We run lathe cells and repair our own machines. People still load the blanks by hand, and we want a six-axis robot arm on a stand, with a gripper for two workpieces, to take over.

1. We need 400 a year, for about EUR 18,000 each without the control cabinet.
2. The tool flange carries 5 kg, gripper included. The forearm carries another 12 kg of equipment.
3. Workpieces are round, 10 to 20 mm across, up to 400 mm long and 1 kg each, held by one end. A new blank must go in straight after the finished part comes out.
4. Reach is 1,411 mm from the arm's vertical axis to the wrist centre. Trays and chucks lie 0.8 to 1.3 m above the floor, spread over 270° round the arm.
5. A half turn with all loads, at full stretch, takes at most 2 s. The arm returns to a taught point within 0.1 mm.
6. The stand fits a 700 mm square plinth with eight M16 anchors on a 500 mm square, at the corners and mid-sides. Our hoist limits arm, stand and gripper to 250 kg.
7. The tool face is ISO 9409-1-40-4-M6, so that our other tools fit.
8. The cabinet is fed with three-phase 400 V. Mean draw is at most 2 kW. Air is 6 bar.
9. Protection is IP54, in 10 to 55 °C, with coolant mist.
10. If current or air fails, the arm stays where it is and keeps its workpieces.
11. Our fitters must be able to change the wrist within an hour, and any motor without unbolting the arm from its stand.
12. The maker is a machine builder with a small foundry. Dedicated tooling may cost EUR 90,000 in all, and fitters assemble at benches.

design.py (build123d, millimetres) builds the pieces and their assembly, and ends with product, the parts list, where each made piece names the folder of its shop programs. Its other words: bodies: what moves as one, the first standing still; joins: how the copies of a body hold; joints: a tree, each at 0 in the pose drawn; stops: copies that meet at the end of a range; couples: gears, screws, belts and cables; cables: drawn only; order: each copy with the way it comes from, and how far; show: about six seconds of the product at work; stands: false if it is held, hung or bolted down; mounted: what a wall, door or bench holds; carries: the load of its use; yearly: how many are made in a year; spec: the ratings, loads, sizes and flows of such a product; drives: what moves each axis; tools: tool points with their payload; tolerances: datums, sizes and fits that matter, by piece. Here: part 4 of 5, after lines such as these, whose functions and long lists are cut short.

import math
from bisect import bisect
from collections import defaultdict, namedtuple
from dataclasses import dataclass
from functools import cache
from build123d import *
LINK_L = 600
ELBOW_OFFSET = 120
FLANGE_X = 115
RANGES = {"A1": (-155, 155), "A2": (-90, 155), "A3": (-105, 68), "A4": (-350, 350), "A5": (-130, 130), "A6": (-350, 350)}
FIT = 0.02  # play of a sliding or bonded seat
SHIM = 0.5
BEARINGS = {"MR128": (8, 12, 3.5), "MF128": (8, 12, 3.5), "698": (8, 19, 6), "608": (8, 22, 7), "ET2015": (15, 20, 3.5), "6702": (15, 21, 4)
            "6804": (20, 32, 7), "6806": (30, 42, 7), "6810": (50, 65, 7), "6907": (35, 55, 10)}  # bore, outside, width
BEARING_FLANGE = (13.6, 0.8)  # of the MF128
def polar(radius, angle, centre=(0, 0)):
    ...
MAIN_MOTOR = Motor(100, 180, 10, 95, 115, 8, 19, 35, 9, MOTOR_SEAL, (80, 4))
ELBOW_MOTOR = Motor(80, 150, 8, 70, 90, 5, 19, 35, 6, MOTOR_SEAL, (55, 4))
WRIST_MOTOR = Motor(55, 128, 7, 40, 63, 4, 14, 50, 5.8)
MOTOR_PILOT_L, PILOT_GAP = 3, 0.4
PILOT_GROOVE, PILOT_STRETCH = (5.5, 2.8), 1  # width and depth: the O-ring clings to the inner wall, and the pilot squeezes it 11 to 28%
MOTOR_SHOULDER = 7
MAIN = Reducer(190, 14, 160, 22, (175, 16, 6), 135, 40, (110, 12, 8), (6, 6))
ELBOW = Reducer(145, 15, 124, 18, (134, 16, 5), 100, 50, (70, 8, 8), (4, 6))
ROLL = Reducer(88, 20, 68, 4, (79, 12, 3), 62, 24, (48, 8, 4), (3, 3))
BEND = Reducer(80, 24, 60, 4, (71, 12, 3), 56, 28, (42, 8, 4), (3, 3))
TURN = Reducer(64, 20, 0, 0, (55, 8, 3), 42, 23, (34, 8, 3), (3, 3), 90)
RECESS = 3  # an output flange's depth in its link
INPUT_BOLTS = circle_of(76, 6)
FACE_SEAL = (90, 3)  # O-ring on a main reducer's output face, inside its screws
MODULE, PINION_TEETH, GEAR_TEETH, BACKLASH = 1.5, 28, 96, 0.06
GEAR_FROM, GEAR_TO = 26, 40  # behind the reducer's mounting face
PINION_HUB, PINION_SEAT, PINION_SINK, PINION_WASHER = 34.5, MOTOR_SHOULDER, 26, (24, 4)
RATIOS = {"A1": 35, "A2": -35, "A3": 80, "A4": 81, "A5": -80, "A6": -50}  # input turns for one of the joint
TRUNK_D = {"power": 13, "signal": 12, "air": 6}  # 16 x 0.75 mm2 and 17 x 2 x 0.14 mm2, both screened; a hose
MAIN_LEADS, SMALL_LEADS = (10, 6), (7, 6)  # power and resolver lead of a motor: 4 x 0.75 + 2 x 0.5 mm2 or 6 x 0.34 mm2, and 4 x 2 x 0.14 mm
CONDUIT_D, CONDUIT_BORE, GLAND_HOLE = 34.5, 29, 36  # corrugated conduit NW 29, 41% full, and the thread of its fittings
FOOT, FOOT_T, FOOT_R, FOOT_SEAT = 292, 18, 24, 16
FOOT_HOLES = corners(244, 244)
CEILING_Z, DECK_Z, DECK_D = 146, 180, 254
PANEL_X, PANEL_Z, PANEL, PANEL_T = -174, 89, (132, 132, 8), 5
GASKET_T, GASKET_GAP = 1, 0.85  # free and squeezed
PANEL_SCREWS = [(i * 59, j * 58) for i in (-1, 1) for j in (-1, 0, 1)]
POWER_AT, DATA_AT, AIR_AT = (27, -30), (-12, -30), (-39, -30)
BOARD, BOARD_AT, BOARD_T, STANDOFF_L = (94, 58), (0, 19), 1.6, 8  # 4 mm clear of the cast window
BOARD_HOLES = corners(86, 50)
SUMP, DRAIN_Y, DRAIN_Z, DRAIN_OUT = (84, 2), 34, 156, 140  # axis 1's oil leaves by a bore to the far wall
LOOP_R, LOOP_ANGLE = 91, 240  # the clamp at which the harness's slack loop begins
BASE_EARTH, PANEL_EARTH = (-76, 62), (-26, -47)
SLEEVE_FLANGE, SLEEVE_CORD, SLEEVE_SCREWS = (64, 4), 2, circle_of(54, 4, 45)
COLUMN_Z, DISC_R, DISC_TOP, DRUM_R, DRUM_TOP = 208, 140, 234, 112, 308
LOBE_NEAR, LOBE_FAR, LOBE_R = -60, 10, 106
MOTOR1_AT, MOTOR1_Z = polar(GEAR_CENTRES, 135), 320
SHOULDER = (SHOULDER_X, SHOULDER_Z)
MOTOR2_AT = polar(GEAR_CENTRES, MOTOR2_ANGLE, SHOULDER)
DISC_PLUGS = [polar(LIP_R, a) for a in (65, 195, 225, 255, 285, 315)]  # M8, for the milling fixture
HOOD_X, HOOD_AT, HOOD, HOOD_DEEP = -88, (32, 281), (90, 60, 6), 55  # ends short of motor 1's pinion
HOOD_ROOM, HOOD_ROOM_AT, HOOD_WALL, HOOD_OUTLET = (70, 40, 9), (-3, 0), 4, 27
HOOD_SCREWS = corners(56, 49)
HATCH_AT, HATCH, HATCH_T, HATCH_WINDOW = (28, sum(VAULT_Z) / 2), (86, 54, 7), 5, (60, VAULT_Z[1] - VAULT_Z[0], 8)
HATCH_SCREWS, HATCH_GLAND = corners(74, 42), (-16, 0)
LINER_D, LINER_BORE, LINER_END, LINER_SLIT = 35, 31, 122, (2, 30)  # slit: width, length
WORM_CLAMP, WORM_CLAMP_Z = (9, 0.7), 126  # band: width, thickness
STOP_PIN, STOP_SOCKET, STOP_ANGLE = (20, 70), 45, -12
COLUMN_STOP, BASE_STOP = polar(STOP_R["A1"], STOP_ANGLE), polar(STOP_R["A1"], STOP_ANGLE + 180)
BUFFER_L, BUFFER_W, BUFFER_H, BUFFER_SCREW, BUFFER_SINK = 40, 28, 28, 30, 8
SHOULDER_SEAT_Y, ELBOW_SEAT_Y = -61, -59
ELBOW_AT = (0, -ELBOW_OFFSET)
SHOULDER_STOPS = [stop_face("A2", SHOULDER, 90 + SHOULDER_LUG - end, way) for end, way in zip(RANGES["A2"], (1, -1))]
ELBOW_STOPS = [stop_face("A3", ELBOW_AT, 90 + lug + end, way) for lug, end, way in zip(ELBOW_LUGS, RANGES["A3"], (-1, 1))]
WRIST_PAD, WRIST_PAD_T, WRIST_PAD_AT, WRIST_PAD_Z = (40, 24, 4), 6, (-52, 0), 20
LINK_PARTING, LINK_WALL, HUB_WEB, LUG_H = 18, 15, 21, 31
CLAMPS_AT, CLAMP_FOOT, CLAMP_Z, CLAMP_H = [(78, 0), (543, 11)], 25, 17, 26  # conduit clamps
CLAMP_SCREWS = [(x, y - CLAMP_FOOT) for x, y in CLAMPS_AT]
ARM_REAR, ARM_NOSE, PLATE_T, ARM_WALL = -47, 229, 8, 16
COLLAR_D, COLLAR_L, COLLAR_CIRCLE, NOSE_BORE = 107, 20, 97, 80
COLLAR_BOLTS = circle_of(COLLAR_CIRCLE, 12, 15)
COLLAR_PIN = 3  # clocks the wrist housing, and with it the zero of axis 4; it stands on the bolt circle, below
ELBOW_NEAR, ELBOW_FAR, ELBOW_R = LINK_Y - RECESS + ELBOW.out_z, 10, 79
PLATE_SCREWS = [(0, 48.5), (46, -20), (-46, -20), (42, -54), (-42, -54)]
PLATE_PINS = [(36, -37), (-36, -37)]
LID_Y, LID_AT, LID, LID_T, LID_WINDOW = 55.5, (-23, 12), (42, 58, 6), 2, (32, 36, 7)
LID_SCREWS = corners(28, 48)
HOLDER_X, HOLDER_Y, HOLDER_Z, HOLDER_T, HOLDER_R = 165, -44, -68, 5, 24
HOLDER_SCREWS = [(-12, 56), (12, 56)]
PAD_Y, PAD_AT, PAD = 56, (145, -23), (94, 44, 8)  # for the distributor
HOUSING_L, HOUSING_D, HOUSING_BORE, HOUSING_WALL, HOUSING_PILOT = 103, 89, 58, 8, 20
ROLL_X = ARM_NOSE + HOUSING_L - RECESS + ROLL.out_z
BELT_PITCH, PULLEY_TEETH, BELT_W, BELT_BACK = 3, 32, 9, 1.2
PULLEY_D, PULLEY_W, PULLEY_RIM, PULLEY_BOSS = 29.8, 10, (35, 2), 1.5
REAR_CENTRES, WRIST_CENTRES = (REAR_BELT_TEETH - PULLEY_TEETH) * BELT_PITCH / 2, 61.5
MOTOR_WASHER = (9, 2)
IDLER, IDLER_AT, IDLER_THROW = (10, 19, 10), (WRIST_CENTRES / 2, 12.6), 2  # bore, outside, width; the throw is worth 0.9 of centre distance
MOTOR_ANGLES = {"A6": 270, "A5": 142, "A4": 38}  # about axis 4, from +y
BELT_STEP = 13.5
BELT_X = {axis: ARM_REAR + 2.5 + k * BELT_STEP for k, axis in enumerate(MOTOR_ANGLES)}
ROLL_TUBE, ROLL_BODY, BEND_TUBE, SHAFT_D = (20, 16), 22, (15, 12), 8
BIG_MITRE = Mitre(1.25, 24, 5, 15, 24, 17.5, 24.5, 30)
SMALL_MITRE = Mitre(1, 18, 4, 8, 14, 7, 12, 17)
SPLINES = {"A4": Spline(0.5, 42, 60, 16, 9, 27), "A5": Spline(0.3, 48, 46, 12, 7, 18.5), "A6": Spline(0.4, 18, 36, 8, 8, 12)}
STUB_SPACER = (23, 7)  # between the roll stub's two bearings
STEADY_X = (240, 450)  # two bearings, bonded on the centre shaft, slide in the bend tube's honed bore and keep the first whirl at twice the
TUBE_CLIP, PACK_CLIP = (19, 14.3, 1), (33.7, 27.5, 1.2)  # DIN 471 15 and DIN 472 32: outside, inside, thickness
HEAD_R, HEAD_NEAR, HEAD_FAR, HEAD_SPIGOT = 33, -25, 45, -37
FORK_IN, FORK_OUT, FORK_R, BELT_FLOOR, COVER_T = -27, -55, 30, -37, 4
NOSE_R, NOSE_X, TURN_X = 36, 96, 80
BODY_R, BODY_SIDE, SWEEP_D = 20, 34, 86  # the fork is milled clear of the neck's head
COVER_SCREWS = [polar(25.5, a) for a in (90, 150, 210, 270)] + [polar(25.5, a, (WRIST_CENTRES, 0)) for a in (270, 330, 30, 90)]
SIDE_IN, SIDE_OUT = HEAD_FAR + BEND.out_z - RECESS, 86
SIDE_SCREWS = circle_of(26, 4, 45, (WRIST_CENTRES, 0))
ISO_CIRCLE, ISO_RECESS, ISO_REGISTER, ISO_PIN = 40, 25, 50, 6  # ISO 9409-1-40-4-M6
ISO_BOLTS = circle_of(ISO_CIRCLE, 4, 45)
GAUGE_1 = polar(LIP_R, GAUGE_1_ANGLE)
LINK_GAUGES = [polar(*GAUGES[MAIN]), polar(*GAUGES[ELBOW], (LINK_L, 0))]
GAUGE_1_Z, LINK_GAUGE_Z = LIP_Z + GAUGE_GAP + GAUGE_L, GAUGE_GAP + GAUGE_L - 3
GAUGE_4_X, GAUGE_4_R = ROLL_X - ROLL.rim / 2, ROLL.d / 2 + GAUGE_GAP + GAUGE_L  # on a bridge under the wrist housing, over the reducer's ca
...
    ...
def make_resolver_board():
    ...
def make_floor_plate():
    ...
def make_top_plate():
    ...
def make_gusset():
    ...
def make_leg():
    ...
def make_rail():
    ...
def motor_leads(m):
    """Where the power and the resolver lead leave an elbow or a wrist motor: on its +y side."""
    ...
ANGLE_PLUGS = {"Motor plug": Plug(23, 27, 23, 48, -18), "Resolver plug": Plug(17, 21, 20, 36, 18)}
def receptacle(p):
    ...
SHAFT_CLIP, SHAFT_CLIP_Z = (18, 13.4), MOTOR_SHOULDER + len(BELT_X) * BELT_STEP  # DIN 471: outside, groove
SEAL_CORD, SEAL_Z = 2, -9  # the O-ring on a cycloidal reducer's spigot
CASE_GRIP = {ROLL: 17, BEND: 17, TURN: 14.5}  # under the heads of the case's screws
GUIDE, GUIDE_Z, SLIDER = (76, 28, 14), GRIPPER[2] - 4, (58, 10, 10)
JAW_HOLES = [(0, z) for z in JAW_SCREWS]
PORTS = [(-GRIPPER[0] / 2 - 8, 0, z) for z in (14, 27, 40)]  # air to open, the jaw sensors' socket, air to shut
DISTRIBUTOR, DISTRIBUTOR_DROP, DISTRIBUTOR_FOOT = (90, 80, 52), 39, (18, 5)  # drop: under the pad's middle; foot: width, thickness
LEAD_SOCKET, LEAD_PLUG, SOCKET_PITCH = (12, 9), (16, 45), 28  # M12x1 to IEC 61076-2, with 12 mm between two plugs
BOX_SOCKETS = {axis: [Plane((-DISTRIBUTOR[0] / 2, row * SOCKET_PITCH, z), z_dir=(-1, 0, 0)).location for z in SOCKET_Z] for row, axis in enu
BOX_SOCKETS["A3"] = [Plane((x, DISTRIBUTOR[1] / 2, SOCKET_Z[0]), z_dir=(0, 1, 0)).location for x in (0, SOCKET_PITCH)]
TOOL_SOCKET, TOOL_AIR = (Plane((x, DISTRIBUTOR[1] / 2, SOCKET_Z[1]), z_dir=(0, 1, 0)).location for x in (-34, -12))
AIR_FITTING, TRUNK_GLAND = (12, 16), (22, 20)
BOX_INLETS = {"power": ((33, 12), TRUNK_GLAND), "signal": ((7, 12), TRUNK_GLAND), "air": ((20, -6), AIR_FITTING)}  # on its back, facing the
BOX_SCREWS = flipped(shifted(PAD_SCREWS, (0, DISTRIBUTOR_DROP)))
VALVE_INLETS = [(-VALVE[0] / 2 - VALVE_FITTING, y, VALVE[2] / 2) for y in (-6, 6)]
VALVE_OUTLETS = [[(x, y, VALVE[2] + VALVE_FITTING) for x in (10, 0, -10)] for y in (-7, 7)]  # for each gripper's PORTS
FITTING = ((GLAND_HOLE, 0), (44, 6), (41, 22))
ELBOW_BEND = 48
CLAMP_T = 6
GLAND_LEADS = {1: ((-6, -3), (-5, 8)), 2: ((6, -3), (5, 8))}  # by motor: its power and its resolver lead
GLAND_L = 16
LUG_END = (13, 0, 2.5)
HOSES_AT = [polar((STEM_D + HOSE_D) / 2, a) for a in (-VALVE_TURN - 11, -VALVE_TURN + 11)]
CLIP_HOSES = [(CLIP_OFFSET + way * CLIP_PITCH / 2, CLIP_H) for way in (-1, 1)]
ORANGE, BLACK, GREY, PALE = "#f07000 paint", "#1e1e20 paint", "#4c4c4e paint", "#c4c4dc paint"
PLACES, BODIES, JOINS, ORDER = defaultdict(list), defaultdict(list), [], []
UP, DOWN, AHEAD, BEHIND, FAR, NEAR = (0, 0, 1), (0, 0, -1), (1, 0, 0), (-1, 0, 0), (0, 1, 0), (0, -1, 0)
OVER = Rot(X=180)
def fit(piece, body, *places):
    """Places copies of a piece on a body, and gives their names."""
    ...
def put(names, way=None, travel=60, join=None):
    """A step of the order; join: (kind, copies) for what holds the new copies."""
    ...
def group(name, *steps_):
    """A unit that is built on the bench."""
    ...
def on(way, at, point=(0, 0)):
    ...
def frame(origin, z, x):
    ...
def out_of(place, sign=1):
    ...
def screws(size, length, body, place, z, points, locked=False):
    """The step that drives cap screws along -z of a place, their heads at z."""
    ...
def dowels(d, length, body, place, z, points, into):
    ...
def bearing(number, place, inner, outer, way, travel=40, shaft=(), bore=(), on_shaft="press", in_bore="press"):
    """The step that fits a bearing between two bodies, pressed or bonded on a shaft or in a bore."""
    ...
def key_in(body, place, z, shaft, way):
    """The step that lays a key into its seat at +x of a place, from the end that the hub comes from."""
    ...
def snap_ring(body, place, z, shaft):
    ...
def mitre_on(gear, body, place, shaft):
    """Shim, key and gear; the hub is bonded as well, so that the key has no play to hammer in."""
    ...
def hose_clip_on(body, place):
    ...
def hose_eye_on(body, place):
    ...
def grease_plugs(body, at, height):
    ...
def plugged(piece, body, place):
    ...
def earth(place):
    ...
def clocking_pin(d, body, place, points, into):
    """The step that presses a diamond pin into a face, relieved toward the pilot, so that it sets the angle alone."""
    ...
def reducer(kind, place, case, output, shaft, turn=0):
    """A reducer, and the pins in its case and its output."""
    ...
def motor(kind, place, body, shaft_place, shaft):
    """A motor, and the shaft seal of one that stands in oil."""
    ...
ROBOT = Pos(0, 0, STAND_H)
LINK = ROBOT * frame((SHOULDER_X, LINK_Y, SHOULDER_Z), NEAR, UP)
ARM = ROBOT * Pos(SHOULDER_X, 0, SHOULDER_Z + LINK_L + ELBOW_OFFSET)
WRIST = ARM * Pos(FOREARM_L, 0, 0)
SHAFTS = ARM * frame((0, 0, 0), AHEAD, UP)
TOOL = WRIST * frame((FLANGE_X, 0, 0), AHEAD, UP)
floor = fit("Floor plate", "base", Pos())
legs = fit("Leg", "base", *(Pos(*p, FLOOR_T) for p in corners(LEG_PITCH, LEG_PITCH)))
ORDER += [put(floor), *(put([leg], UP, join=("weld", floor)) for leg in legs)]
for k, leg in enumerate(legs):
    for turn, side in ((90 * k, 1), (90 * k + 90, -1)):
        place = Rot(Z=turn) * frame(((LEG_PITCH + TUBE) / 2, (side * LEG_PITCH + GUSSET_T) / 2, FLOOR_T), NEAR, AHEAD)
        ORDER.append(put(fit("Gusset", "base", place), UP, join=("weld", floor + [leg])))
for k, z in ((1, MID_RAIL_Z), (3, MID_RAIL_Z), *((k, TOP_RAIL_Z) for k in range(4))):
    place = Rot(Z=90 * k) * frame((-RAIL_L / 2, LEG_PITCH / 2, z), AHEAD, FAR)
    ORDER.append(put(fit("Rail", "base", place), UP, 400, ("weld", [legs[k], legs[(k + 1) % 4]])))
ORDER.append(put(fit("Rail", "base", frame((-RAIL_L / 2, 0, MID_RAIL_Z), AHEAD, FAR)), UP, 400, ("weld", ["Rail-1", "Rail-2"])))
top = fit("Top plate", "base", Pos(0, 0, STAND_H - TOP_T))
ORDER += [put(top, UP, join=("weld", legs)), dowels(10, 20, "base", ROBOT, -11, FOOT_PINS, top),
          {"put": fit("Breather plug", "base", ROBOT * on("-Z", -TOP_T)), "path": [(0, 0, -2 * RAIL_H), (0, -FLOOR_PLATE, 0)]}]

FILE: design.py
# ---------------------------------------------------------------- base and column
def main_gearing(k, place, output):
    """The steps that fit reducer and centre gear of axis 1 or 2 to the column. The gear takes its bearing first, lying on the press's table."""
    gear_at, shaft = place * Pos(0, 0, -GEAR_FROM) * OVER, f"centre gear {k}"
    gear = fit("Centre gear", shaft, gear_at)
    pressed = group(shaft, put(gear), bearing("6810", gear_at * Pos(0, 0, GEAR_W + 1), shaft, "column", out_of(gear_at), shaft=gear))
    unit = group(f"reducer {k}", *reducer("Main", place, "column", output, shaft),
                 put(fit("Main reducer O-ring", "column", place * Pos(0, 0, SEAL_Z)), out_of(gear_at), 30),
                 put(pressed, out_of(gear_at), 20), screws(5, 12, shaft, gear_at, GEAR_W - GEAR_SINK, INPUT_BOLTS, locked=True))
    return [put(unit, out_of(place), 150), screws(6, 25, "column", place, MAIN.rim, MAIN.case_holes())]


def main_motor(k, reducer_at, place, piece):
    """The steps that fit the motor of axis 1 or 2, its pinion turned into mesh."""
    gear_at, shaft = reducer_at * OVER, f"rotor {k}"
    at = (gear_at.inverse() * place).position
    angle = math.degrees(math.atan2(at.Y, at.X))
    shaft_at = gear_at * Pos(at) * Rot(Z=angle * (1 + GEAR_TEETH / PINION_TEETH) + 180 + 180 / PINION_TEETH) * OVER
    gear = fit(piece, shaft, shaft_at)
    if piece == "Long pinion":
        gear = group("long pinion", put(gear), bearing("6907", shaft_at * Pos(0, 0, PINION_BEARING), shaft, "column", out_of(place, -1), 70, gear))
    unit = group(f"motor {k}", *motor("Main", place, "column", shaft_at, shaft), put(gear, out_of(place), 40),
                 put(fit("Pinion washer", shaft, shaft_at * Pos(0, 0, PINION_STEP)), out_of(place)),
                 screws(6, 16, shaft, shaft_at, PINION_STEP + PINION_WASHER[1], [(0, 0)], locked=True) | {"travel": 70})
    return [put(fit("Main motor O-ring", "column", place * Pos(0, 0, MOTOR_PILOT_L + (PILOT_GAP + PILOT_GROOVE[1]) / 2)), out_of(place, -1), 20), put(unit, out_of(place, -1), 220),
            screws(8, 25, "column", place * OVER, MAIN_MOTOR.flange, MAIN_MOTOR.holes())]


def buffers(body, place, stops):
    return [put(fit("Stop buffer", body, *(place * Pos(*at) * Rot(Z=angle) for at, angle in stops)), out_of(place)),
            screws(6, 30, body, place, BUFFER_H - BUFFER_SINK, [polar(BUFFER_SCREW, angle, at) for at, angle in stops], locked=True) | {"travel": 45}]


REDUCER_1, REDUCER_2 = ROBOT * on("-Z", COLUMN_Z), ROBOT * on("-Y", LOBE_NEAR, SHOULDER)
base = fit("Base", "base", ROBOT)
LOOP_CLAMP = ROBOT * frame((*polar(LOOP_R, LOOP_ANGLE), CEILING_Z), DOWN, (*polar(1, LOOP_ANGLE + 90), 0))
EARTH_1 = ROBOT * frame((*BASE_EARTH, CEILING_Z), DOWN, NEAR)
SLEEVE_PLACE = ROBOT * Pos(0, 0, CEILING_Z + 2)
base_pin = fit("Stop pin", "base", ROBOT * Pos(*BASE_STOP, DECK_Z - STOP_SOCKET))
foot = group("base", put(base), put(base_pin, UP, 80, ("press", base)), put(fit("Swing buffer", "base", ROBOT * Pos(0, 0, DECK_Z) * Rot(Z=STOP_ANGLE + 180)), UP, join=("press", base_pin)),
             put(fit("Sleeve O-ring", "base", SLEEVE_PLACE * Pos(0, 0, 0.4 * SLEEVE_CORD)), DOWN, 160), put(fit("Cable sleeve", "base", SLEEVE_PLACE), DOWN, 280),
             screws(4, 12, "base", SLEEVE_PLACE * OVER, SLEEVE_FLANGE[1], SLEEVE_SCREWS), put(fit("Face O-ring", "base", ROBOT * Pos(0, 0, CARRIER_Z - 0.4 * FACE_SEAL[1])), UP, 110),
             put(fit("Drain plug", "base", ROBOT * on("+Y", DRAIN_OUT - 1, (0, -DRAIN_Z))), FAR, 30), put(fit("Conduit clamp", "base", LOOP_CLAMP), DOWN, 160),
             screws(6, 16, "base", LOOP_CLAMP, CLAMP_T, [(0, -CLAMP_FOOT)], locked=True), *earth(EARTH_1))
PANEL_AT = ROBOT * on("-X", PANEL_X - GASKET_GAP, (0, PANEL_Z))
BOARD_PLACE = PANEL_AT * Pos(*BOARD_AT, -STANDOFF_L) * Rot(Y=180)
SOCKETS = {"Motor connector": POWER_AT, "Data connector": DATA_AT, "Air inlet": AIR_AT}
EARTH_2 = PANEL_AT * Pos(*PANEL_EARTH) * OVER
panel = group("connector plate", put(fit("Connector plate", "base", PANEL_AT)), *earth(EARTH_2),
              *(put(fit(piece, "base", PANEL_AT * Pos(*at, PANEL_T)), BEHIND, 30) for piece, at in SOCKETS.items()),
              put(fit("Standoff", "base", *(BOARD_PLACE * Pos(*p, -STANDOFF_L) for p in BOARD_HOLES)), AHEAD, 20),
              put(fit("Resolver board", "base", BOARD_PLACE), AHEAD, 20), screws(3, 6, "base", BOARD_PLACE, BOARD_T, BOARD_HOLES))
column = fit("Column", "column", ROBOT)
liner = fit("Harness guide", "column", ROBOT)
turret = group("column on base", put(column), put(liner, DOWN, 80), put(fit("Sleeve seal", "column", ROBOT * Pos(0, 0, SEAL_1_Z)), DOWN, 160, ("press", column)),
               put(fit("Stop pin", "column", ROBOT * Pos(*COLUMN_STOP, COLUMN_Z + STOP_SOCKET) * OVER), DOWN, join=("press", column)),
               *main_gearing(1, REDUCER_1, "base"), *main_gearing(2, REDUCER_2, "lower arm"),
               *buffers("column", ROBOT * on("-Y", SHOULDER_SEAT_Y), SHOULDER_STOPS), put(fit("Blanking plug", "column", *(ROBOT * Pos(*p, DISC_TOP - 2) for p in DISC_PLUGS)), UP, 20),
               put(fit("Oil plug", "column", ROBOT * on("+Y", DRUM_R - 4, *flipped([OIL_1]))), FAR, 40), put(fit("Oil plug", "column", *(ROBOT * on("+Y", LOBE_FAR, p) for p in flipped(OIL_2))), FAR, 20),
               put(fit("Gauge cartridge", "column", ROBOT * on("+Z", GAUGE_1_Z, GAUGE_1)), UP, 30),
               put(foot, DOWN, 160), screws(8, 30, "base", ROBOT * on("-Z", CEILING_Z + 2), 0, MAIN.out_holes()),
               put(fit("Harness clamp", "column", ROBOT * Pos(0, 0, WORM_CLAMP_Z)), DOWN, 150, ("clamp", liner)))
HATCH_PLACE = ROBOT * on("+Y", DRUM_R + GASKET_GAP, *flipped([HATCH_AT]))
GLAND_PLACE = HATCH_PLACE * Pos(*HATCH_GLAND, HATCH_T)
hatch = group("hatch cover", put(fit("Hatch cover", "column", HATCH_PLACE)), put(fit("Lead gland", "column", GLAND_PLACE), FAR, 20))
HOOD_PLACE = ROBOT * on("-X", HOOD_X - GASKET_GAP, HOOD_AT)
OUTLET = ROBOT * on("-Y", -HOOD_AT[0] - HOOD[0] / 2, (HOOD_X - GASKET_GAP - HOOD_OUTLET, HOOD_AT[1])) * Rot(Z=15)
hood = group("cable hood", put(fit("Cable hood", "column", HOOD_PLACE)), put(fit("Conduit elbow", "column", OUTLET), NEAR, 20))
link = group("lower arm", put(fit("Lower arm", "lower arm", LINK)), put(fit("Face O-ring", "lower arm", LINK * Pos(0, 0, RECESS + 0.4 * FACE_SEAL[1])), FAR))
ORDER.append(put(turret, UP))
for p in FOOT_HOLES:
    names = fit("Foot washer", "base", ROBOT * Pos(*p, FOOT_SEAT)) + screws(16, 35, "base", ROBOT, FOOT_SEAT + 3, [p])["put"]
    ORDER += [{"put": [name], "path": [(0, 0, 45), (*p, 0)]} for name in names]

ORDER += [put(fit("Connector gasket", "base", PANEL_AT * Pos(0, 0, -GASKET_GAP)), BEHIND), put(panel, BEHIND), screws(4, 12, "base", PANEL_AT, PANEL_T, PANEL_SCREWS),
          *main_motor(1, REDUCER_1, MOTOR_1 := ROBOT * frame((*MOTOR1_AT, MOTOR1_Z), DOWN, BEHIND), "Long pinion"),
          *main_motor(2, REDUCER_2, MOTOR_2 := ROBOT * frame((MOTOR2_AT[0], LOBE_FAR, MOTOR2_AT[1]), NEAR, BEHIND), "Short pinion"),
          *({"put": names, "path": [(0, 35, 0), (0, 100, -50)]} for names in (fit("Hatch gasket", "column", HATCH_PLACE * Pos(0, 0, -GASKET_GAP)), hatch)),
          screws(4, 16, "column", HATCH_PLACE, HATCH_T, HATCH_SCREWS),
          put(fit("Hood gasket", "column", HOOD_PLACE * Pos(0, 0, -GASKET_GAP)), BEHIND), put(hood, BEHIND), screws(4, 50, "column", HOOD_PLACE, HOOD_DEEP - HOOD_SINK, HOOD_SCREWS),
          put(link, NEAR), screws(8, 30, "lower arm", LINK, HUB_WEB, MAIN.out_holes()),
          put(fit("Gauge cartridge", "lower arm", *(LINK * Pos(*p, LINK_GAUGE_Z) for p in LINK_GAUGES)), NEAR, 90),
          put(fit("Conduit clamp", "lower arm", *(LINK * Pos(*p, CLAMP_Z) for p in CLAMPS_AT)), NEAR, 90),
          screws(6, 16, "lower arm", LINK, CLAMP_Z + CLAMP_T, CLAMP_SCREWS, locked=True) | {"travel": 90}]
MOTOR_PLUGS = {k: [place * receptacle(p) * Rot(Z=turn) for p, turn in zip(ANGLE_PLUGS.values(), turns)] for k, place, turns in ((1, MOTOR_1, (-90, -90)), (2, MOTOR_2, (180, 90)))}
ORDER += [plugged(piece, "column", at) for pair in MOTOR_PLUGS.values() for piece, at in zip(ANGLE_PLUGS, pair)]

# ---------------------------------------------------------------- forearm
REDUCER_3, MOTOR_3 = ARM * on("-Y", ELBOW_NEAR, ELBOW_AT), ARM * frame((0, ELBOW_FAR, -ELBOW_OFFSET), NEAR, DOWN)
HOLDER_PLACE, BOX_PLACE = ARM * on("-Y", HOLDER_Y, (HOLDER_X, HOLDER_Z)), ARM * on("+Y", PAD_Y, *flipped([PAD_AT])) * Pos(0, DISTRIBUTOR_DROP)
gearing = group("reducer 3", *reducer("Elbow", REDUCER_3, "forearm", "lower arm", "rotor 3"), put(fit("Elbow reducer O-ring", "forearm", REDUCER_3 * Pos(0, 0, SEAL_Z)), FAR))
elbow_motor = group("motor 3", *motor("Elbow", MOTOR_3, "forearm", MOTOR_3 * Rot(Z=90), "rotor 3"))
forearm = group("forearm", put(fit("Forearm housing", "forearm", ARM)), put(gearing, NEAR, 80), screws(5, 25, "forearm", REDUCER_3, ELBOW.rim, ELBOW.case_holes()),
                *buffers("forearm", ARM * on("-Y", ELBOW_SEAT_Y), ELBOW_STOPS), put(fit("Oil plug", "forearm", *(ARM * on("+Y", ELBOW_FAR, p) for p in flipped(OIL_3))), FAR, 20),
                put(fit("Elbow motor O-ring", "forearm", MOTOR_3 * Pos(0, 0, MOTOR_PILOT_L + (PILOT_GAP + PILOT_GROOVE[1]) / 2)), FAR, 20),
                put(elbow_motor, FAR, 90),
                screws(5, 16, "forearm", MOTOR_3 * OVER, ELBOW_MOTOR.flange, ELBOW_MOTOR.holes()),
                put(fit("Conduit holder", "forearm", HOLDER_PLACE), NEAR), screws(4, 10, "forearm", HOLDER_PLACE, HOLDER_T, HOLDER_SCREWS),
                put(fit("Conduit fitting", "forearm", HOLDER_PLACE * Pos(0, 0, HOLDER_T)), NEAR, 20),
                put(fit("Distributor", "forearm", BOX_PLACE), FAR), screws(5, 16, "forearm", BOX_PLACE, DISTRIBUTOR_FOOT[1], BOX_SCREWS),
                *(plugged(piece, "forearm", BOX_PLACE * at) for pair in BOX_SOCKETS.values() for piece, at in zip(("Power plug", "Signal plug"), pair)),
                plugged("Signal plug", "forearm", BOX_PLACE * TOOL_SOCKET))
ORDER += [put(forearm, FAR), screws(8, 30, "lower arm", LINK, HUB_WEB, ELBOW.out_holes((LINK_L, 0)))]


# ---------------------------------------------------------------- wrist
def cross_shaft(k, place, housing, seat):
    """The steps that fit a cross shaft with its bearings, mitre gear and seal."""
    body = f"cross shaft {k}"
    shaft = fit("Cross shaft", body, place)
    unit = group(body, put(shaft), *(bearing("608", place * Pos(0, 0, SMALL_MITRE.back + j * BEARINGS["608"][2]), body, housing, FAR, shaft=shaft) for j in (1, 0)),
                 *mitre_on(SMALL_MITRE, body, place, shaft))
    return [put(unit, NEAR), put(fit("Circlip", housing, place * Pos(0, 0, CROSS_COLLAR[0])), NEAR, 30, ("snap", seat)),
            put(fit("Cross shaft seal", housing, place * Pos(0, 0, CROSS_COLLAR[0] + 1.1)), NEAR, 30, ("press", seat))]


def wrist_pulley(k, place, flange_out):
    """The steps that key a pulley to a cross shaft; the two flanges guide the belt from opposite sides."""
    body = f"cross shaft {k}"
    shaft = BODIES[body][:1]
    at = place * Pos(0, 0, CROSS_COLLAR[1]) * (Pos(0, 0, PULLEY_BOSS) if flange_out else Pos(0, 0, PULLEY_L) * OVER)
    return [key_in(body, place, CROSS_KEY, SHAFT_D, NEAR), put(fit("Pulley", body, at), NEAR, join=("glue", shaft)), snap_ring(body, place, CROSS_SNAP, shaft)]


APEX = WRIST * frame((0, 0, 0), BEHIND, UP)
CROSS_1, CROSS_2 = (WRIST * frame((x, 0, 0), NEAR, way) for x, way in ((0, AHEAD), (WRIST_CENTRES, BEHIND)))
REDUCER_4, REDUCER_5, REDUCER_6 = ARM * frame((ROLL_X, 0, 0), BEHIND, UP), WRIST * on("+Y", HEAD_FAR), WRIST * frame((TURN_X, 0, 0), AHEAD, UP)
shaft, tube = fit("Centre shaft", "centre shaft", SHAFTS), fit("Bend tube", "bend tube", SHAFTS)
core = group("centre shaft", put(shaft),
             *(bearing("MR128", SHAFTS * Pos(0, 0, x), "centre shaft", "bend tube", AHEAD, 500, shaft, on_shaft="glue") for x in STEADY_X),
             snap_ring("centre shaft", SHAFTS, TURN_SNAPS[0], shaft),
             bearing("MF128", APEX * Pos(0, 0, SMALL_MITRE.back), "centre shaft", "bend tube", AHEAD, 40, shaft, tube, "glue", "glue"),
             *mitre_on(SMALL_MITRE, "centre shaft", APEX, shaft), snap_ring("centre shaft", SHAFTS, TURN_SNAPS[1], shaft))
neck = fit("Wrist neck", "wrist", WRIST)
front_clip, rear_clip = (put(fit("Tube circlip", "bend tube", SHAFTS * Pos(0, 0, z)), AHEAD, 50, ("snap", tube)) for z in TUBE_CLIPS)
*shim_and_key, bend_mitre = mitre_on(BIG_MITRE, "bend tube", APEX, tube)
pack = group("bend tube", put(tube), rear_clip,
             *(bearing("6002", APEX * Pos(0, 0, PACK_FROM + j * BEARINGS["6002"][2]), "bend tube", "wrist", AHEAD, 50, tube, neck, "glue") for j in (1, 0)), front_clip, *shim_and_key)
HALF_TOOTH = 180 / BIG_MITRE.teeth
bend_gear = group("reducer 5", *reducer("Bend", REDUCER_5, "wrist", "tilting body", "bend input", HALF_TOOTH),
                  *mitre_on(BIG_MITRE, "bend input", WRIST * on("+Y", 0) * Rot(Z=HALF_TOOTH), ["Bend reducer input-1"]))
roll_tube = fit("Roll tube", "roll tube", SHAFTS)
keyed_tube = group("roll tube", put(roll_tube, join=("glue", ["Roll reducer input-1"])), key_in("roll tube", REDUCER_4, WAVE_KEY, ROLL_TUBE[0], AHEAD))
roll_gear = group("reducer 4", *reducer("Roll", REDUCER_4, "wrist", "forearm", "roll tube"),
                  bearing("6802", REDUCER_4 * Pos(0, 0, -ROLL.spigot_l), "bend tube", "roll tube", AHEAD, bore=["Roll reducer input-1"]),
                  put(keyed_tube, BEHIND))
turn_gear = group("reducer 6", *reducer("Turn", REDUCER_6, "tilting body", "flange", "turn input"),
                  *mitre_on(SMALL_MITRE, "turn input", WRIST * frame((WRIST_CENTRES, 0, 0), AHEAD, UP), ["Turn reducer input-1"]))
body = fit("Tilting body", "tilting body", WRIST)
hand = group("tilting body", put(body), *cross_shaft(2, CROSS_2, "tilting body", body), put(turn_gear, AHEAD),
             screws(3, 20, "tilting body", REDUCER_6, CASE_GRIP[TURN], TURN.case_holes()),
             put(fit("Tool flange", "flange", TOOL), AHEAD), screws(3, 10, "flange", TOOL, -FLANGE_SINK, TURN.out_holes()),
             put(fit("Gauge cartridge", "tilting body", WRIST * on("+Y", GAUGE_6_Y, (GAUGE_6_X, 0))), FAR, 30), *grease_plugs("tilting body", *BODY_GREASE),
             dowels(8, 20, "tilting body", WRIST * on("+Y", BODY_SIDE), -10, [(WRIST_CENTRES, 0)], body))
HOUSING_PLACE, COVER_PLACE = SHAFTS * Pos(0, 0, ARM_NOSE), WRIST * on("-Y", FORK_OUT - GASKET_GAP)
IDLER_PLACE, BRIDGE_PLACE = WRIST * on("-Y", BELT_FLOOR, IDLER_AT), ARM * frame((GAUGE_4_X, 0, -BRIDGE_R), DOWN, BEHIND)
EYES = [("forearm", BRIDGE_PLACE * frame((0, (BRIDGE[1] - FIT) / 2, BRIDGE_EYE_Z), FAR, AHEAD)), ("wrist", WRIST * frame((NECK_EYE[0], FIN_Y, NECK_EYE[1]), FAR, AHEAD))]
CLIPS = [("wrist", WRIST * frame((CLIP_X, 0, -FIN_R), DOWN, BEHIND)), ("tilting body", WRIST * on("+Y", SIDE_OUT))]
eccentric, ROLLER_PLACE = fit("Idler eccentric", "tilting body", IDLER_PLACE), IDLER_PLACE * Pos(0, 0, IDLER_FOOT)
idler = group("idler", put(eccentric), put(fit("Idler roller hub", "tilting body", ROLLER_PLACE) + fit("Idler roller rim", "idler", ROLLER_PLACE), NEAR, 20, ("press", eccentric)))
wrist = group("wrist", put(neck), put(fit("Tube seal", "wrist", APEX * Pos(0, 0, PACK_SEAL)), AHEAD, 110, ("press", neck)), put(pack, AHEAD, 700),
              put(fit("Neck circlip", "wrist", APEX * Pos(0, 0, PACK_FROM - PACK_CLIP[2])), AHEAD, 80, ("snap", neck)), bend_mitre | {"travel": 80}, put(core, AHEAD, 700),
              put(fit("End cap", "wrist", WRIST * on("-X", CAP_X)), AHEAD, 20, ("press", neck)), *grease_plugs("wrist", *NECK_GREASE),
              *(put(fit("Wrist buffer", "wrist", WRIST * on(side, way[2] * WRIST_PAD_Z, WRIST_PAD_AT)), way, 40, ("glue", neck)) for side, way in (("+Z", UP), ("-Z", DOWN))),
              *cross_shaft(1, CROSS_1, "wrist", neck), bearing("6806", CROSS_1 * Pos(0, 0, 1 - HEAD_NEAR), "wrist", "tilting body", NEAR, shaft=neck),
              put(bend_gear, FAR), screws(3, 25, "wrist", REDUCER_5, CASE_GRIP[BEND], BEND.case_holes()),
              put(roll_gear, BEHIND, 360), screws(3, 25, "wrist", REDUCER_4, CASE_GRIP[ROLL], ROLL.case_holes()),
              put(fit("Wrist housing", "forearm", HOUSING_PLACE), BEHIND, 330), screws(4, 16, "forearm", REDUCER_4, ROLL.out_z + HOUSING_WALL, ROLL.out_holes()) | {"travel": 140},
              put(hand, NEAR, 90), put(fit("Side arm", "tilting body", WRIST), FAR), screws(4, 16, "tilting body", WRIST * on("+Y", SIDE_OUT), -5, BEND.out_holes()),
              screws(4, 20, "tilting body", WRIST * on("+Y", SIDE_HEADS), 0, SIDE_SCREWS) | {"travel": 65},
              put(fit("Gauge cartridge", "tilting body", WRIST * on("+Y", GAUGE_5_Y, GAUGE_5)), FAR, 30),
              put(fit("Gauge bridge", "forearm", BRIDGE_PLACE), DOWN), screws(4, 20, "forearm", BRIDGE_PLACE, BRIDGE_H - BRIDGE_SINK, BRIDGE_SCREWS) | {"travel": 35},
              put(fit("Gauge cartridge", "forearm", BRIDGE_PLACE * Pos(0, 0, BRIDGE_H)), DOWN, 30),
              *(step for eye in EYES for step in hose_eye_on(*eye)), *(step for clip in CLIPS for step in hose_clip_on(*clip)),
              *wrist_pulley(1, CROSS_1, flange_out=False), put(fit("Wrist belt", "tilting body", CROSS_1 * Pos(0, 0, CROSS_COLLAR[1] + (PULLEY_L + PULLEY_BOSS - BELT_W) / 2)), NEAR),
              *wrist_pulley(2, CROSS_2, flange_out=True), put(idler, NEAR), screws(4, 20, "tilting body", IDLER_PLACE, IDLER_H, [(IDLER_THROW, 0)], locked=True),
              put(fit("Cover gasket", "tilting body", WRIST * on("-Y", FORK_OUT)), NEAR), put(fit("Belt cover", "tilting body", COVER_PLACE), NEAR),
              screws(3, 10, "tilting body", COVER_PLACE, COVER_T, COVER_SCREWS))


# ---------------------------------------------------------------- wrist motors and belts
# Each ring that turns under a belt's pull is pressed or bonded; the outer rings in forearm and motor plate stand still, and slide as the arm warms.
def rear_belt(axis):
    return put(fit("Motor belt", "forearm", ARM * on("+X", BELT_X[axis] + (PULLEY_W - BELT_W) / 2) * Rot(Z=MOTOR_ANGLES[axis])), BEHIND)


def threaded_on(piece, body, x, bonded=()):
    return put(fit(piece, body, SHAFTS * Pos(0, 0, x)), BEHIND, join=("glue", bonded))


ROLL_PULLEY = SHAFTS * Pos(0, 0, BELT_X["A4"])
roll_stub, bend_stub, centre_stub = (fit(f"{name} stub", on_, SHAFTS) for name, on_ in (("Roll", "roll tube"), ("Bend", "bend tube"), ("Centre", "centre shaft")))
roll_pulley = group("roll pulley", put(fit("Roll pulley", "roll tube", ROLL_PULLEY), join=("glue", roll_stub)),
                    bearing("6702", ROLL_PULLEY, "bend tube", "roll tube", BEHIND, 20, bend_stub, ["Roll pulley-1"], "glue"))
rear_bearing, front_bearing = (bearing("6804", SHAFTS * Pos(0, 0, x), "roll tube", "forearm", BEHIND, 50, roll_stub) for x in STUB_BEARINGS)
# The stubs are built up on the bench, and slide into the forearm, and out of it, as one cartridge.
stubs = group("pulley cartridge", put(roll_stub), front_bearing, threaded_on("Bearing spacer", "roll tube", STUB_BEARINGS[1] - STUB_SPACER[1]), rear_bearing,
              key_in("roll tube", SHAFTS, PULLEY_KEYS["A4"], ROLL_TUBE[0], BEHIND), put(roll_pulley, BEHIND),
              bearing("ET2015", SHAFTS * Pos(0, 0, BELL_FLOORS["A4"]), "bend tube", "roll tube", AHEAD, 60, bend_stub, roll_stub, "glue", "glue"), put(bend_stub, AHEAD, 120),
              threaded_on("Spacer ring", "bend tube", BELT_X["A5"] + PULLEY_L), key_in("bend tube", SHAFTS, PULLEY_KEYS["A5"], BEND_TUBE[0], BEHIND),
              threaded_on("Bend pulley", "bend tube", BELT_X["A5"], bend_stub),
              *(bearing("MF128", SHAFTS * at, "centre shaft", "bend tube", way, 60, centre_stub, bend_stub, "glue", "glue")
                for at, way in ((Pos(0, 0, STUB_ENDS["A5"] - BEARING_FLANGE[1]), BEHIND), (Pos(0, 0, STUB_HEAD) * OVER, AHEAD))), put(centre_stub, AHEAD, 140),
              threaded_on("Shim", "centre shaft", BELT_X["A6"] + PULLEY_L), key_in("centre shaft", SHAFTS, PULLEY_KEYS["A6"], SHAFT_D, BEHIND),
              threaded_on("Pulley", "centre shaft", BELT_X["A6"], centre_stub), threaded_on("Shim", "centre shaft", BELT_X["A6"] - PULLEY_BOSS - SHIM),
              bearing("698", SHAFTS * Pos(0, 0, STUB_ENDS["A6"]), "centre shaft", "forearm", BEHIND, 20, centre_stub, on_shaft="glue"))
ORDER += [put(stubs, BEHIND, 140), *(rear_belt(axis) for axis in SPLINES)]
PLATE_PLACE, LID_PLACE = ARM * on("+X", ARM_REAR - PLATE_T), ARM * on("+Y", LID_Y + GASKET_GAP, *flipped([LID_AT]))
plate = fit("Motor plate", "forearm", PLATE_PLACE)
ORDER += [dowels(4, 10, "forearm", ARM * on("-X", ARM_REAR), -7, PLATE_PINS, ["Forearm housing-1"]),
          put(plate, BEHIND),
          screws(4, 12, "forearm", ARM * on("-X", ARM_REAR), PLATE_T - PLATE_SINK, PLATE_SCREWS)]
WRIST_MOTORS = {axis: PLATE_PLACE * Pos(*WRIST_MOTORS_AT[axis]) * Rot(Z=180 if axis == "A5" else -90) for axis in sorted(BELT_X)}
for axis, place in WRIST_MOTORS.items():  # one pulley and two spacers on each shaft, in the order that its belt's plane asks
    shaft_body, stack = "rotor " + axis[1], []
    for k, plane in enumerate(BELT_X):
        piece, at = ("Motor pulley", Pos(0, 0, BELT_STEP) * OVER) if plane == axis else ("Pulley spacer", Pos())
        stack.append(put(fit(piece, shaft_body, place * Pos(0, 0, MOTOR_SHOULDER + k * BELT_STEP) * at), AHEAD))
    group("motor " + axis[1], *motor("Wrist", place, "forearm", place, shaft_body), *stack,
          put(fit("Shaft circlip", shaft_body, place * Pos(0, 0, SHAFT_CLIP_Z)), AHEAD, 10, ("snap", [f"Wrist motor rotor-{len(PLACES['Wrist motor rotor'])}"])))
# Each belt is held open through the plate's free holes, the last one through the lid's window. Its pulley enters MOTOR_FLOAT inward and is then drawn out
for axis in ("A5", "A6", "A4"):
    seat, holes = PLATE_PLACE * OVER * Pos(0, 0, WRIST_MOTOR.flange), flipped(MOTOR_SCREWS[axis])
    ORDER += [put(["@motor " + axis[1]], BEHIND, 190), put(fit("Motor washer", "forearm", *(seat * Pos(*p) for p in holes)), BEHIND, 190), screws(4, 16, "forearm", seat, MOTOR_WASHER[1], holes)]
ORDER += [put(fit("Lid gasket", "forearm", LID_PLACE * Pos(0, 0, -GASKET_GAP)), FAR), put(fit("Belt lid", "forearm", LID_PLACE), FAR), screws(3, 8, "forearm", LID_PLACE, LID_T, LID_SCREWS)]
ORDER += [clocking_pin(COLLAR_PIN, "forearm", HOUSING_PLACE, [(-COLLAR_CIRCLE / 2, 0)], ["Forearm housing-1"]), put(wrist, AHEAD, 220),
          *(screws(4, 16, "forearm", HOUSING_PLACE, HOUSING_FLANGE, [p]) for p in COLLAR_BOLTS)]


# ---------------------------------------------------------------- double gripper
def finger_on(jaw, place):
    seat = place * on("+X", JAW_X)
    return [put(fit("Centring sleeve", jaw, *(seat * Pos(*p, -JAW_SLEEVE[1] / 2) for p in JAW_HOLES)), out_of(seat), 10),
            put(fit("Finger", jaw, place * frame((0, FINGER_T / 2, FINGER_FOOT), NEAR, AHEAD)), out_of(seat), 30), screws(5, 25, jaw, seat, FINGER[1][0] - JAW_X, JAW_HOLES)]


BLOCK_PLACE = TOOL * Pos(0, 0, BLOCK_X - FLANGE_X)
ORDER += [dowels(ISO_PIN, 12, "flange", TOOL, -6, ISO_PIN_AT, ["Tool flange-1"]), put(fit("Tool stem", "flange", TOOL), AHEAD),
          screws(6, 20, "flange", TOOL, STEM_FOOT[1], ISO_BOLTS), put(fit("Gripper block", "flange", BLOCK_PLACE), AHEAD),
          screws(4, 60, "flange", BLOCK_PLACE, BLOCK[0], STEM_SCREWS, locked=True),
          dowels(*CROSS_PIN, "flange", BLOCK_PLACE * on("-X", 0), -CROSS_PIN[1] / 2, [(0, BLOCK_SEAT / 2)], ["Tool stem-1"])]
GRIPPERS = [WRIST * frame((x, 0, 0), way, AHEAD) * Pos(0, 0, BLOCK[1] / 2 + POST_L) for x, way in zip(GRIPPER_X, (DOWN, FAR))]
for k, place in enumerate(GRIPPERS, 1):
    jaws = {f"jaw {k}{side}": place * Rot(Z=turn) for side, turn in (("a", 0), ("b", 180))}
    unit = group(f"gripper {k}", put(fit("Gripper body", "flange", place) + [fit("Gripper jaw", jaw, at)[0] for jaw, at in jaws.items()]),
                 *(step for jaw, at in jaws.items() for step in finger_on(jaw, at)))
    ORDER += [put(fit("Gripper post", "flange", *(place * Pos(*p, -POST_L) for p in POST_HOLES)), out_of(place)), put(unit, out_of(place)),
              screws(5, 100, "flange", place * OVER, POST_L + BLOCK[1], POST_HOLES)]
VALVE_PLACE = TOOL * Rot(Z=VALVE_TURN) * frame((-VALVE_SEAT, 0, VALVE_Z), BEHIND, UP)
ORDER += [put(fit("Valve block", "flange", VALVE_PLACE), out_of(VALVE_PLACE)), screws(4, 25, "flange", VALVE_PLACE, VALVE[2], VALVE_SCREWS),
          put(fit("Hose tie", "flange", WRIST * on("+X", TIE_X)), join=("tie", ["Tool stem-1"])) | {"in_place": "tied"}]


# ================================================================ harness
def via(body, place, *points):
    """Points (position, heading) of a place, for a cable's way."""
    return [[body, tuple((place * Pos(p)).position), tuple(((place * Pos(d)).position - place.position).normalized())] for p, d in points]


def cable(d, through, finish="black rubber"):
    return {"d": d, "finish": finish, "through": through}


def beside(way, offset):
    """A way that runs at an offset beside another, without twist."""
    side, out = Vector(offset), []
    for (_, _, before), (body_, at, heading) in zip(way[:1] + way, way):
        middle = Vector(before) + Vector(heading)
        side -= middle * (side.dot(Vector(heading)) / middle.dot(Vector(heading)))
        out.append([body_, tuple(Vector(at) + side), heading])
    return out


BOARD_PLUGS = {"data": (-24, -21), "A1": (2, 23), "A2": (25, 23), "arm": (16, -22)}
SOCKET_BACK = PANEL_T - 16
POWER, SIGNAL, AIR = "orange plastic", "green plastic", "blue plastic"


def from_socket(at, offset=(0, 0)):
    return via("base", PANEL_AT, ((at[0] + offset[0], at[1] + offset[1], SOCKET_BACK), DOWN))

def from_board(name):
    return via("base", BOARD_PLACE, ((*BOARD_PLUGS[name], BOARD_T), UP))


# From its clamp the harness makes a loose turn and a quarter round the base, which winds up and opens as axis 1 turns
LOOP = (via("base", LOOP_CLAMP, ((0, 0, CLAMP_H), AHEAD))
        + via("base", ROBOT, *(((*polar(r, LOOP_ANGLE + angle), z), (*polar(1, LOOP_ANGLE + angle + inward), rise)) for r, angle, z, inward, rise in (
            (90, 85, 108, 91, -0.2), (89, 170, 80, 92, -0.2), (87, 254, 50, 100, -0.4), (93, 341, 19, 96, -0.1), (64, 400, 28, 122, 0.4), (16, 453, 82, 174, 1.1))))
        + via("column", ROBOT, ((0, 0, LINER_END), UP)))


def up_axis_1(d, angle, top):
    """The way of one cable of the harness, by where it lies in the guide and the height at which it starts to bend."""
    way = LOOP + via("column", ROBOT, ((0, 0, top), UP))
    return beside(way[::-1], (*polar((LINER_BORE - d) / 2, angle), 0))[::-1]


ELBOW_END = ((ELBOW_BEND * (1 - math.sqrt(0.5)), 0, 6 + ELBOW_BEND * math.sqrt(0.5)), (1, 0, 1))
CONDUIT = (via("column", OUTLET, ELBOW_END) + via("column", ROBOT, ((-18, -155, 291), (1, -0.15, -0.1)))
           + via("lower arm", LINK, ((-62, 30, 72), (1, -0.7, -0.1)), ((*CLAMPS_AT[0], CLAMP_Z + CLAMP_H), (1, 0, -0.1)), ((310, 5, 37), AHEAD),
                 ((*CLAMPS_AT[1], CLAMP_Z + CLAMP_H), (1, 0, 0.1)), ((622, -12, 82), (1, -1, 0.9)))
           + via("forearm", ARM, ((69, -201, -66), (1, 0, 0.3)), ((157, -140, -58), (0.4, 1, -0.15)))
           + via("forearm", HOLDER_PLACE, ((0, 0, HOLDER_T + FITTING[2][1]), DOWN)))
TRUNK = via("column", OUTLET, ((0, 0, 6), UP)) + CONDUIT + via("forearm", HOLDER_PLACE, ((0, 0, -2), DOWN))
TRUNK_LINES = {line: beside(TRUNK[::-1], offset)[::-1] for line, offset in zip(TRUNK_D, ((6.5, 0, -3), (-7, 0, -1), (1, 0, 9)))}
CABLES = [
    cable(CONDUIT_D, CONDUIT, "#3c3c3e plastic"),
    cable(18, via("base", PANEL_AT, ((*POWER_AT, PANEL_T + 42), UP)) + via("base", ROBOT, ((-340, -POWER_AT[0], -30), (-1, 0, -1)))),  # to the cabinet
    cable(8, via("base", PANEL_AT, ((*DATA_AT, PANEL_T + 38), UP)) + via("base", ROBOT, ((-275, -DATA_AT[0], 28), (-1, 0, -1)))),
    cable(6, via("base", PANEL_AT, ((*AIR_AT, PANEL_T + 26), UP)) + via("base", ROBOT, ((-260, -AIR_AT[0], 32), (-1, 0, -1)))),
    cable(4, from_socket(DATA_AT) + via("base", BOARD_PLACE, ((-6, -38, 26), (-1, 1, 0)), ((*BOARD_PLUGS["data"], BOARD_T), DOWN))),
    cable(3, from_socket(POWER_AT, (-12, 6)) + via("base", ROBOT, ((-117, 7, 88), (20, 15, 18))) + via("base", EARTH_1, (LUG_END, BEHIND)), "yellow plastic"),
    cable(3, from_socket(POWER_AT, (0, -13)) + via("base", PANEL_AT, ((14, -46, -30), BEHIND), ((0, -47, -16), UP)) + via("base", EARTH_2, (LUG_END, BEHIND)), "yellow plastic"),
]


def riser(d, start, to_loop, angle, top, in_column):
    """A cable's way from the connector plate, round the loop and up the guide, into the column's chamber."""
    return start + via("base", ROBOT, *to_loop) + up_axis_1(d, angle, top) + via("column", ROBOT, *in_column)


def from_plug(socket):
    return via("forearm", BOX_PLACE * socket, ((0, 0, LEAD_PLUG[1]), UP))


for line, finish, *way in (
        ("power", POWER, from_socket(POWER_AT, (0, 7)), [((-101, -47, 100), (20, -12, 18))], 345, 250, [((-35, -6, 293), (-20, -3, 1)), ((-100, -31, 279), (-20, -15, -4))]),
        ("signal", SIGNAL, from_board("arm"), [((-93, -17, 104), (20, -15, 8))], 260, 256, [((-43, -30, 296), (-20, -4, -1)), ((-88, -41, 285), (-20, -12, -5))]),
        ("air", AIR, from_socket(AIR_AT), [((-92, -15, 86), (20, -19, 7))], 211, 263, [((-38, -14, 285), (-20, -7, -1)), ((-88, -32, 291), (-20, -8, 2))])):
    at, (_, length) = BOX_INLETS[line]
    CABLES.append(cable(TRUNK_D[line], riser(TRUNK_D[line], *way) + TRUNK_LINES[line] + via("forearm", BOX_PLACE, ((*at, -length), UP)), finish))
for k, j, *way, outside in (  # motor; power or resolver lead
        (1, 0, from_socket(POWER_AT, (-7, -5)), [((-100, -44, 83), (20, -13, 14))], 170, 256, [((0, 42, 291), (5, 20, 0))],
         [((-19, 169, 306), (-20, 6, 17)), ((-46, 160, 360), (-2, -6, 20))]),
        (2, 0, from_socket(POWER_AT, (7, -5)), [((-103, -57, 81), (20, -14, 14))], 58, 261, [((11, 42, 294), (4, 20, -1))],
         [((47, 172, 263), (20, 2, -16)), ((105, 168, 230), (20, -1, 0)), ((140, 169, 266), (-1, 1, 20))]),
        (1, 1, from_board("A1"), [((-138, -33, 113), (1, -20, -10)), ((-85, -60, 102), (16, -8, 20))], 129, 260, [((0, 33, 281), (4, 20, 0))],
         [((-15, 159, 273), (-20, 6, -1)), ((-68, 160, 302), (-12, -1, 20))]),
        (2, 1, from_board("A2"), [((-129, -13, 129), (5, -20, -1)), ((-95, -71, 87), (20, -3, 1))], 99, 260, [((7, 33, 281), (5, 20, 0))],
         [((17, 187, 257), (0, 20, -2)), ((17, 232, 280), (0, 1, 20))])):
    p = list(ANGLE_PLUGS.values())[j]
    gland = via("column", GLAND_PLACE, *(((*GLAND_LEADS[k][j], z), UP) for z in (-HATCH_T, GLAND_L)))
    CABLES.append(cable(MAIN_LEADS[j], riser(MAIN_LEADS[j], *way) + gland + via("column", ROBOT, *outside) + via("column", MOTOR_PLUGS[k][j], ((p.tail, 0, p.height), BEHIND)), (POWER, SIGNAL)[j]))
ARM_LEADS = {"A3": ([((113, 82, -178), (-20, 16, 1))], [((127, 80, -181), (-12, 20, 1))]),  # power, resolver
             "A4": ([((-121, 93, 3), (-20, 1, 4))], [((-142, 93, 0), (-20, -1, 4))]),
             "A5": ([((3, 75, -60), (-20, 1, 16)), ((-108, 45, -74), (-15, -20, -1)), ((-145, -21, -71), (-3, -20, 5)), ((-147, -38, -54), (0, -5, 20))],
                    [((13, 86, -64), (-20, 2, 16)), ((-133, 45, -73), (-9, -20, -1)), ((-168, -19, -70), (-2, -20, 6)), ((-170, -40, -41), UP)]),
             "A6": ([((-118, 65, -50), BEHIND)], [((-139, 69, -50), (-20, -2, 0))])}
for axis, ways in ARM_LEADS.items():
    place, m = (MOTOR_3, ELBOW_MOTOR) if axis == "A3" else (WRIST_MOTORS[axis], WRIST_MOTOR)
    CABLES += [cable(d, from_plug(socket) + via("forearm", ARM, *way) + via("forearm", place, (end, NEAR))) for d, socket, way, end in zip(SMALL_LEADS, BOX_SOCKETS[axis], ways, motor_leads(m))]
# The tool's lead and hose slide in two trumpet eyes on either side of axis 4, and wrap round the smooth neck between them.
# A retractile coil pays out the 160 mm that the whole roll takes. Axes 5 and 6 have a bow each
COIL_AT, COIL_R, COIL_PITCH, COIL_END = (116, -147), 20, 15, 6 * 360 + 45
EYE_SLANT = (1, 0.3, -0.5)  # the lines pass the neck's eye aslant, on their way down to the clip
TOOL_LINES = [(from_plug(TOOL_SOCKET), 0), (via("forearm", BOX_PLACE * TOOL_AIR, ((0, 0, AIR_FITTING[1]), UP)), 1)]  # with the turn at which each joins the coil
for k, (start, first) in enumerate(TOOL_LINES):
    x = (ARM.inverse() * Pos(start[0][1])).position.X
    coil = [((x + COIL_PITCH * (a - 180) / 360, *polar(COIL_R, a, COIL_AT)), (COIL_PITCH / (2 * math.pi), *polar(COIL_R, a + 90))) for a in range(270 - 90 * first, COIL_END - 360 * first, 90)]
    rear, front = (via(link_, at, ((0, way[0] * (k - 0.5) * CLIP_PITCH, EYE_H), way)) for (link_, at), way in zip(EYES, (BEHIND, EYE_SLANT)))
    under, side = (via(link_, at, *(((end * way[0] * CLIP_L / 2, *CLIP_HOSES[j]), way) for end in (-1, 1))) for (link_, at), way, j in zip(CLIPS, (BEHIND, AHEAD), (k, 1 - k)))
    CABLES.append(cable(HOSE_D, start + via("forearm", ARM, *coil, ((250 + 4 * k, 92, -72 - 7 * k), (1, -1, 0.3))) + rear
                        + via("forearm", ARM, ((408, 72, -67 - 7 * k), (1, 0.3, -0.1))) + via("wrist", ARM, ((450, 72, -65 - 7 * k), (1, -0.3, 0.15))) + front + under
                        + via("wrist", WRIST, ((-68 - 7 * k, 56, -98), (0.3, 1, -0.1)), ((-52 - 7 * k, 113, -62), (0.2, 0.2, 1)))
                        + side + via("tilting body", WRIST, ((70 + 9 * k, 100, -78), (0.7, 0, -1)))
                        + via("flange", WRIST, ((140, 84 + 5 * k, -110 + 5 * k), (1, -0.5, 0.4)), ((TIE_X, *HOSES_AT[k]), AHEAD)) + via("flange", VALVE_PLACE, (VALVE_INLETS[1 - k], AHEAD)), PALE))
CABLES += [cable(TUBE_D, via("flange", VALVE_PLACE, (outlet, UP)) + via("flange", place, (port, AHEAD)), PALE) for place, outlets in zip(GRIPPERS, VALVE_OUTLETS[::-1]) for outlet, port in zip(outlets, PORTS)]


# ================================================================ motion
def hinge(name, on_, moves, place, axis):
    return {"name": name, "type": "hinge", "on": on_, "moves": moves, "at": tuple(place.position), "axis": axis, **({"range": RANGES[name]} if name in RANGES else {})}


def couple(follows, drive, between_, **how):
    return {"follows": follows, "drive": drive, "between": between_, **how}


JOINTS = [hinge("A1", "base", "column", REDUCER_1, UP), hinge("A2", "column", "lower arm", REDUCER_2, FAR), hinge("A3", "lower arm", "forearm", REDUCER_3, FAR),
          hinge("A4", "forearm", "wrist", REDUCER_4, AHEAD), hinge("A5", "wrist", "tilting body", WRIST, FAR), hinge("A6", "tilting body", "flange", REDUCER_6, AHEAD),
          *(hinge(name, on_, name, place, axis) for name, on_, place, axis in (
              ("centre gear 1", "column", REDUCER_1, UP), ("rotor 1", "column", MOTOR_1, UP), ("centre gear 2", "column", REDUCER_2, FAR), ("rotor 2", "column", MOTOR_2, FAR),
              ("rotor 3", "forearm", MOTOR_3, FAR), *(("rotor " + axis[1], "forearm", place, AHEAD) for axis, place in WRIST_MOTORS.items()),
              ("roll tube", "forearm", REDUCER_4, AHEAD), ("bend tube", "wrist", WRIST, AHEAD), ("centre shaft", "wrist", WRIST, AHEAD), ("bend input", "wrist", REDUCER_5, FAR),
              ("cross shaft 1", "wrist", CROSS_1, FAR), ("cross shaft 2", "tilting body", CROSS_2, FAR), ("turn input", "tilting body", REDUCER_6, AHEAD),
              ("idler", "tilting body", ROLLER_PLACE, FAR))),
          *({"name": f"jaw {k}{side}", "type": "slide", "on": "flange", "moves": f"jaw {k}{side}", "at": tuple((place * Pos(0, 0, GUIDE_Z + SLIDER[2] / 2)).position), "axis": way, "range": [0, JAW_STROKE]}
            for k, place in enumerate(GRIPPERS, 1) for side, way in (("a", AHEAD), ("b", BEHIND)))]
# Axis 4 also turns the trains of axes 5 and 6, and axis 5 that of axis 6, by one turn for one; the controller cancels it.
COUPLES = [*(couple(shaft_, axis, [f"{kind} reducer input-{k}", f"{kind} reducer {part}-{k}"], ratio=RATIOS[axis], unit=True) for axis, shaft_, kind, part, k in (
               ("A1", "centre gear 1", "Main", "output", 1), ("A2", "centre gear 2", "Main", "output", 2), ("A3", "rotor 3", "Elbow", "output", 1),
               ("A4", "roll tube", "Roll", "case", 1), ("A5", "bend input", "Bend", "output", 1), ("A6", "turn input", "Turn", "output", 1))),
           *(couple(f"rotor {k}", f"centre gear {k}", [f"{piece} pinion-1", f"Centre gear-{k}"], ratio=-GEAR_TEETH / PINION_TEETH) for k, piece in ((1, "Long"), (2, "Short"))),
           couple("rotor 4", "roll tube", ["Motor pulley-1", "Roll pulley-1"], belt="Motor belt-1"),
           couple("bend tube", "bend input", ["Large mitre gear-1", "Large mitre gear-2"], ratio=1),
           couple("rotor 5", "bend tube", ["Motor pulley-2", "Bend pulley-1"], belt="Motor belt-2"),
           couple("cross shaft 2", "turn input", ["Small mitre gear-3", "Small mitre gear-2"], ratio=1),
           couple("cross shaft 1", "cross shaft 2", ["Pulley-1", "Pulley-2"], belt="Wrist belt-1"),
           couple("idler", "cross shaft 2", ["Idler roller rim-1", "Pulley-2"], belt="Wrist belt-1", crossed=True),
           couple("centre shaft", "cross shaft 1", ["Small mitre gear-1", "Small mitre gear-4"], ratio=-1),
           couple("rotor 6", "centre shaft", ["Motor pulley-3", "Pulley-3"], belt="Motor belt-3"),
           *(couple(f"jaw {k}b", f"jaw {k}a", [f"Gripper jaw-{2 * k}", f"Gripper jaw-{2 * k - 1}"], ratio=1, unit=True) for k in (1, 2))]
# Motor 6 turns with axis 4 as well as with axis 5
DRIVES = [{"joint": axis, "by": [f"{kind} motor stator-{k}", f"{kind} motor rotor-{k}"], "rated": rated, "peak": peak, "speed": speed, "brake": True, **({"with": also} if also else {})}
          for axis, kind, k, rated, peak, speed, also in (
              ("A1", "Main", 1, 410, 1000, 154, None), ("A2", "Main", 2, 410, 1000, 154, None), ("A3", "Elbow", 1, 150, 400, 228, None),
              ("A4", "Wrist", 1, 34, 74, 343, None), ("A5", "Wrist", 2, 24, 51, 384, "A4"), ("A6", "Wrist", 3, 11, 23, 721, "A5"))]
DRIVES += [{"joint": f"jaw {k}a", "by": [f"Gripper body-{k}", f"Gripper jaw-{2 * k - 1}"], "rated": 430, "peak": 760, "speed": 50} for k in (1, 2)]


def placed(name, piece):
    return [place * piece for place in PLACES[name]]


if __name__ == "__main__":
    assembly = Compound(children=[
        *placed("Floor plate", make_floor_plate()),  # Floor plate
        *placed("Leg", make_leg()),  # Leg
        *placed("Rail", make_rail()),  # Rail
        *placed("Gusset", make_gusset()),  # Gusset
        *placed("Top plate", make_top_plate()),  # Top plate
        *placed("Base", make_base()),  # Base
        *placed("Column", make_column()),  # Column
        *placed("Lower arm", make_lower_arm()),  # Lower arm
        *placed("Forearm housing", make_forearm_housing()),  # Forearm housing
        *placed("Wrist neck", make_wrist_neck()),  # Wrist neck
        *placed("Tilting body", make_tilting_body()),  # Tilting body
        *placed("Side arm", make_side_arm()),  # Side arm
        *placed("Wrist housing", make_wrist_housing()),  # Wrist housing
        *placed("Belt cover", make_belt_cover()),  # Belt cover
        *placed("Belt lid", make_belt_lid()),  # Belt lid
        *placed("Conduit holder", make_conduit_holder()),  # Conduit holder
        *placed("Motor plate", make_motor_plate()),  # Motor plate
        *placed("Cable hood", make_cable_hood()),  # Cable hood
        *placed("Connector plate", make_connector_plate()),  # Connector plate
        *placed("Connector gasket", make_connector_gasket()),  # Connector gasket
        *placed("Cover gasket", make_cover_gasket()),  # Cover gasket
        *placed("Hood gasket", make_hood_gasket()),  # Hood gasket
        *placed("Lid gasket", make_lid_gasket()),  # Lid gasket
        *placed("Hatch cover", make_hatch_cover()),  # Hatch cover
        *placed("Hatch gasket", make_hatch_gasket()),  # Hatch gasket
        *placed("Resolver board", make_resolver_board()),  # Resolver board
        *placed("Centre gear", make_centre_gear()),  # Centre gear
        *placed("Long pinion", make_long_pinion()),  # Long pinion
        *placed("Short pinion", make_short_pinion()),  # Short pinion
        *placed("Cable sleeve", make_cable_sleeve()),  # Cable sleeve
        *placed("Roll tube", make_roll_tube()),  # Roll tube
        *placed("Bend tube", make_bend_tube()),  # Bend tube
        *placed("Centre shaft", make_centre_shaft()),  # Centre shaft
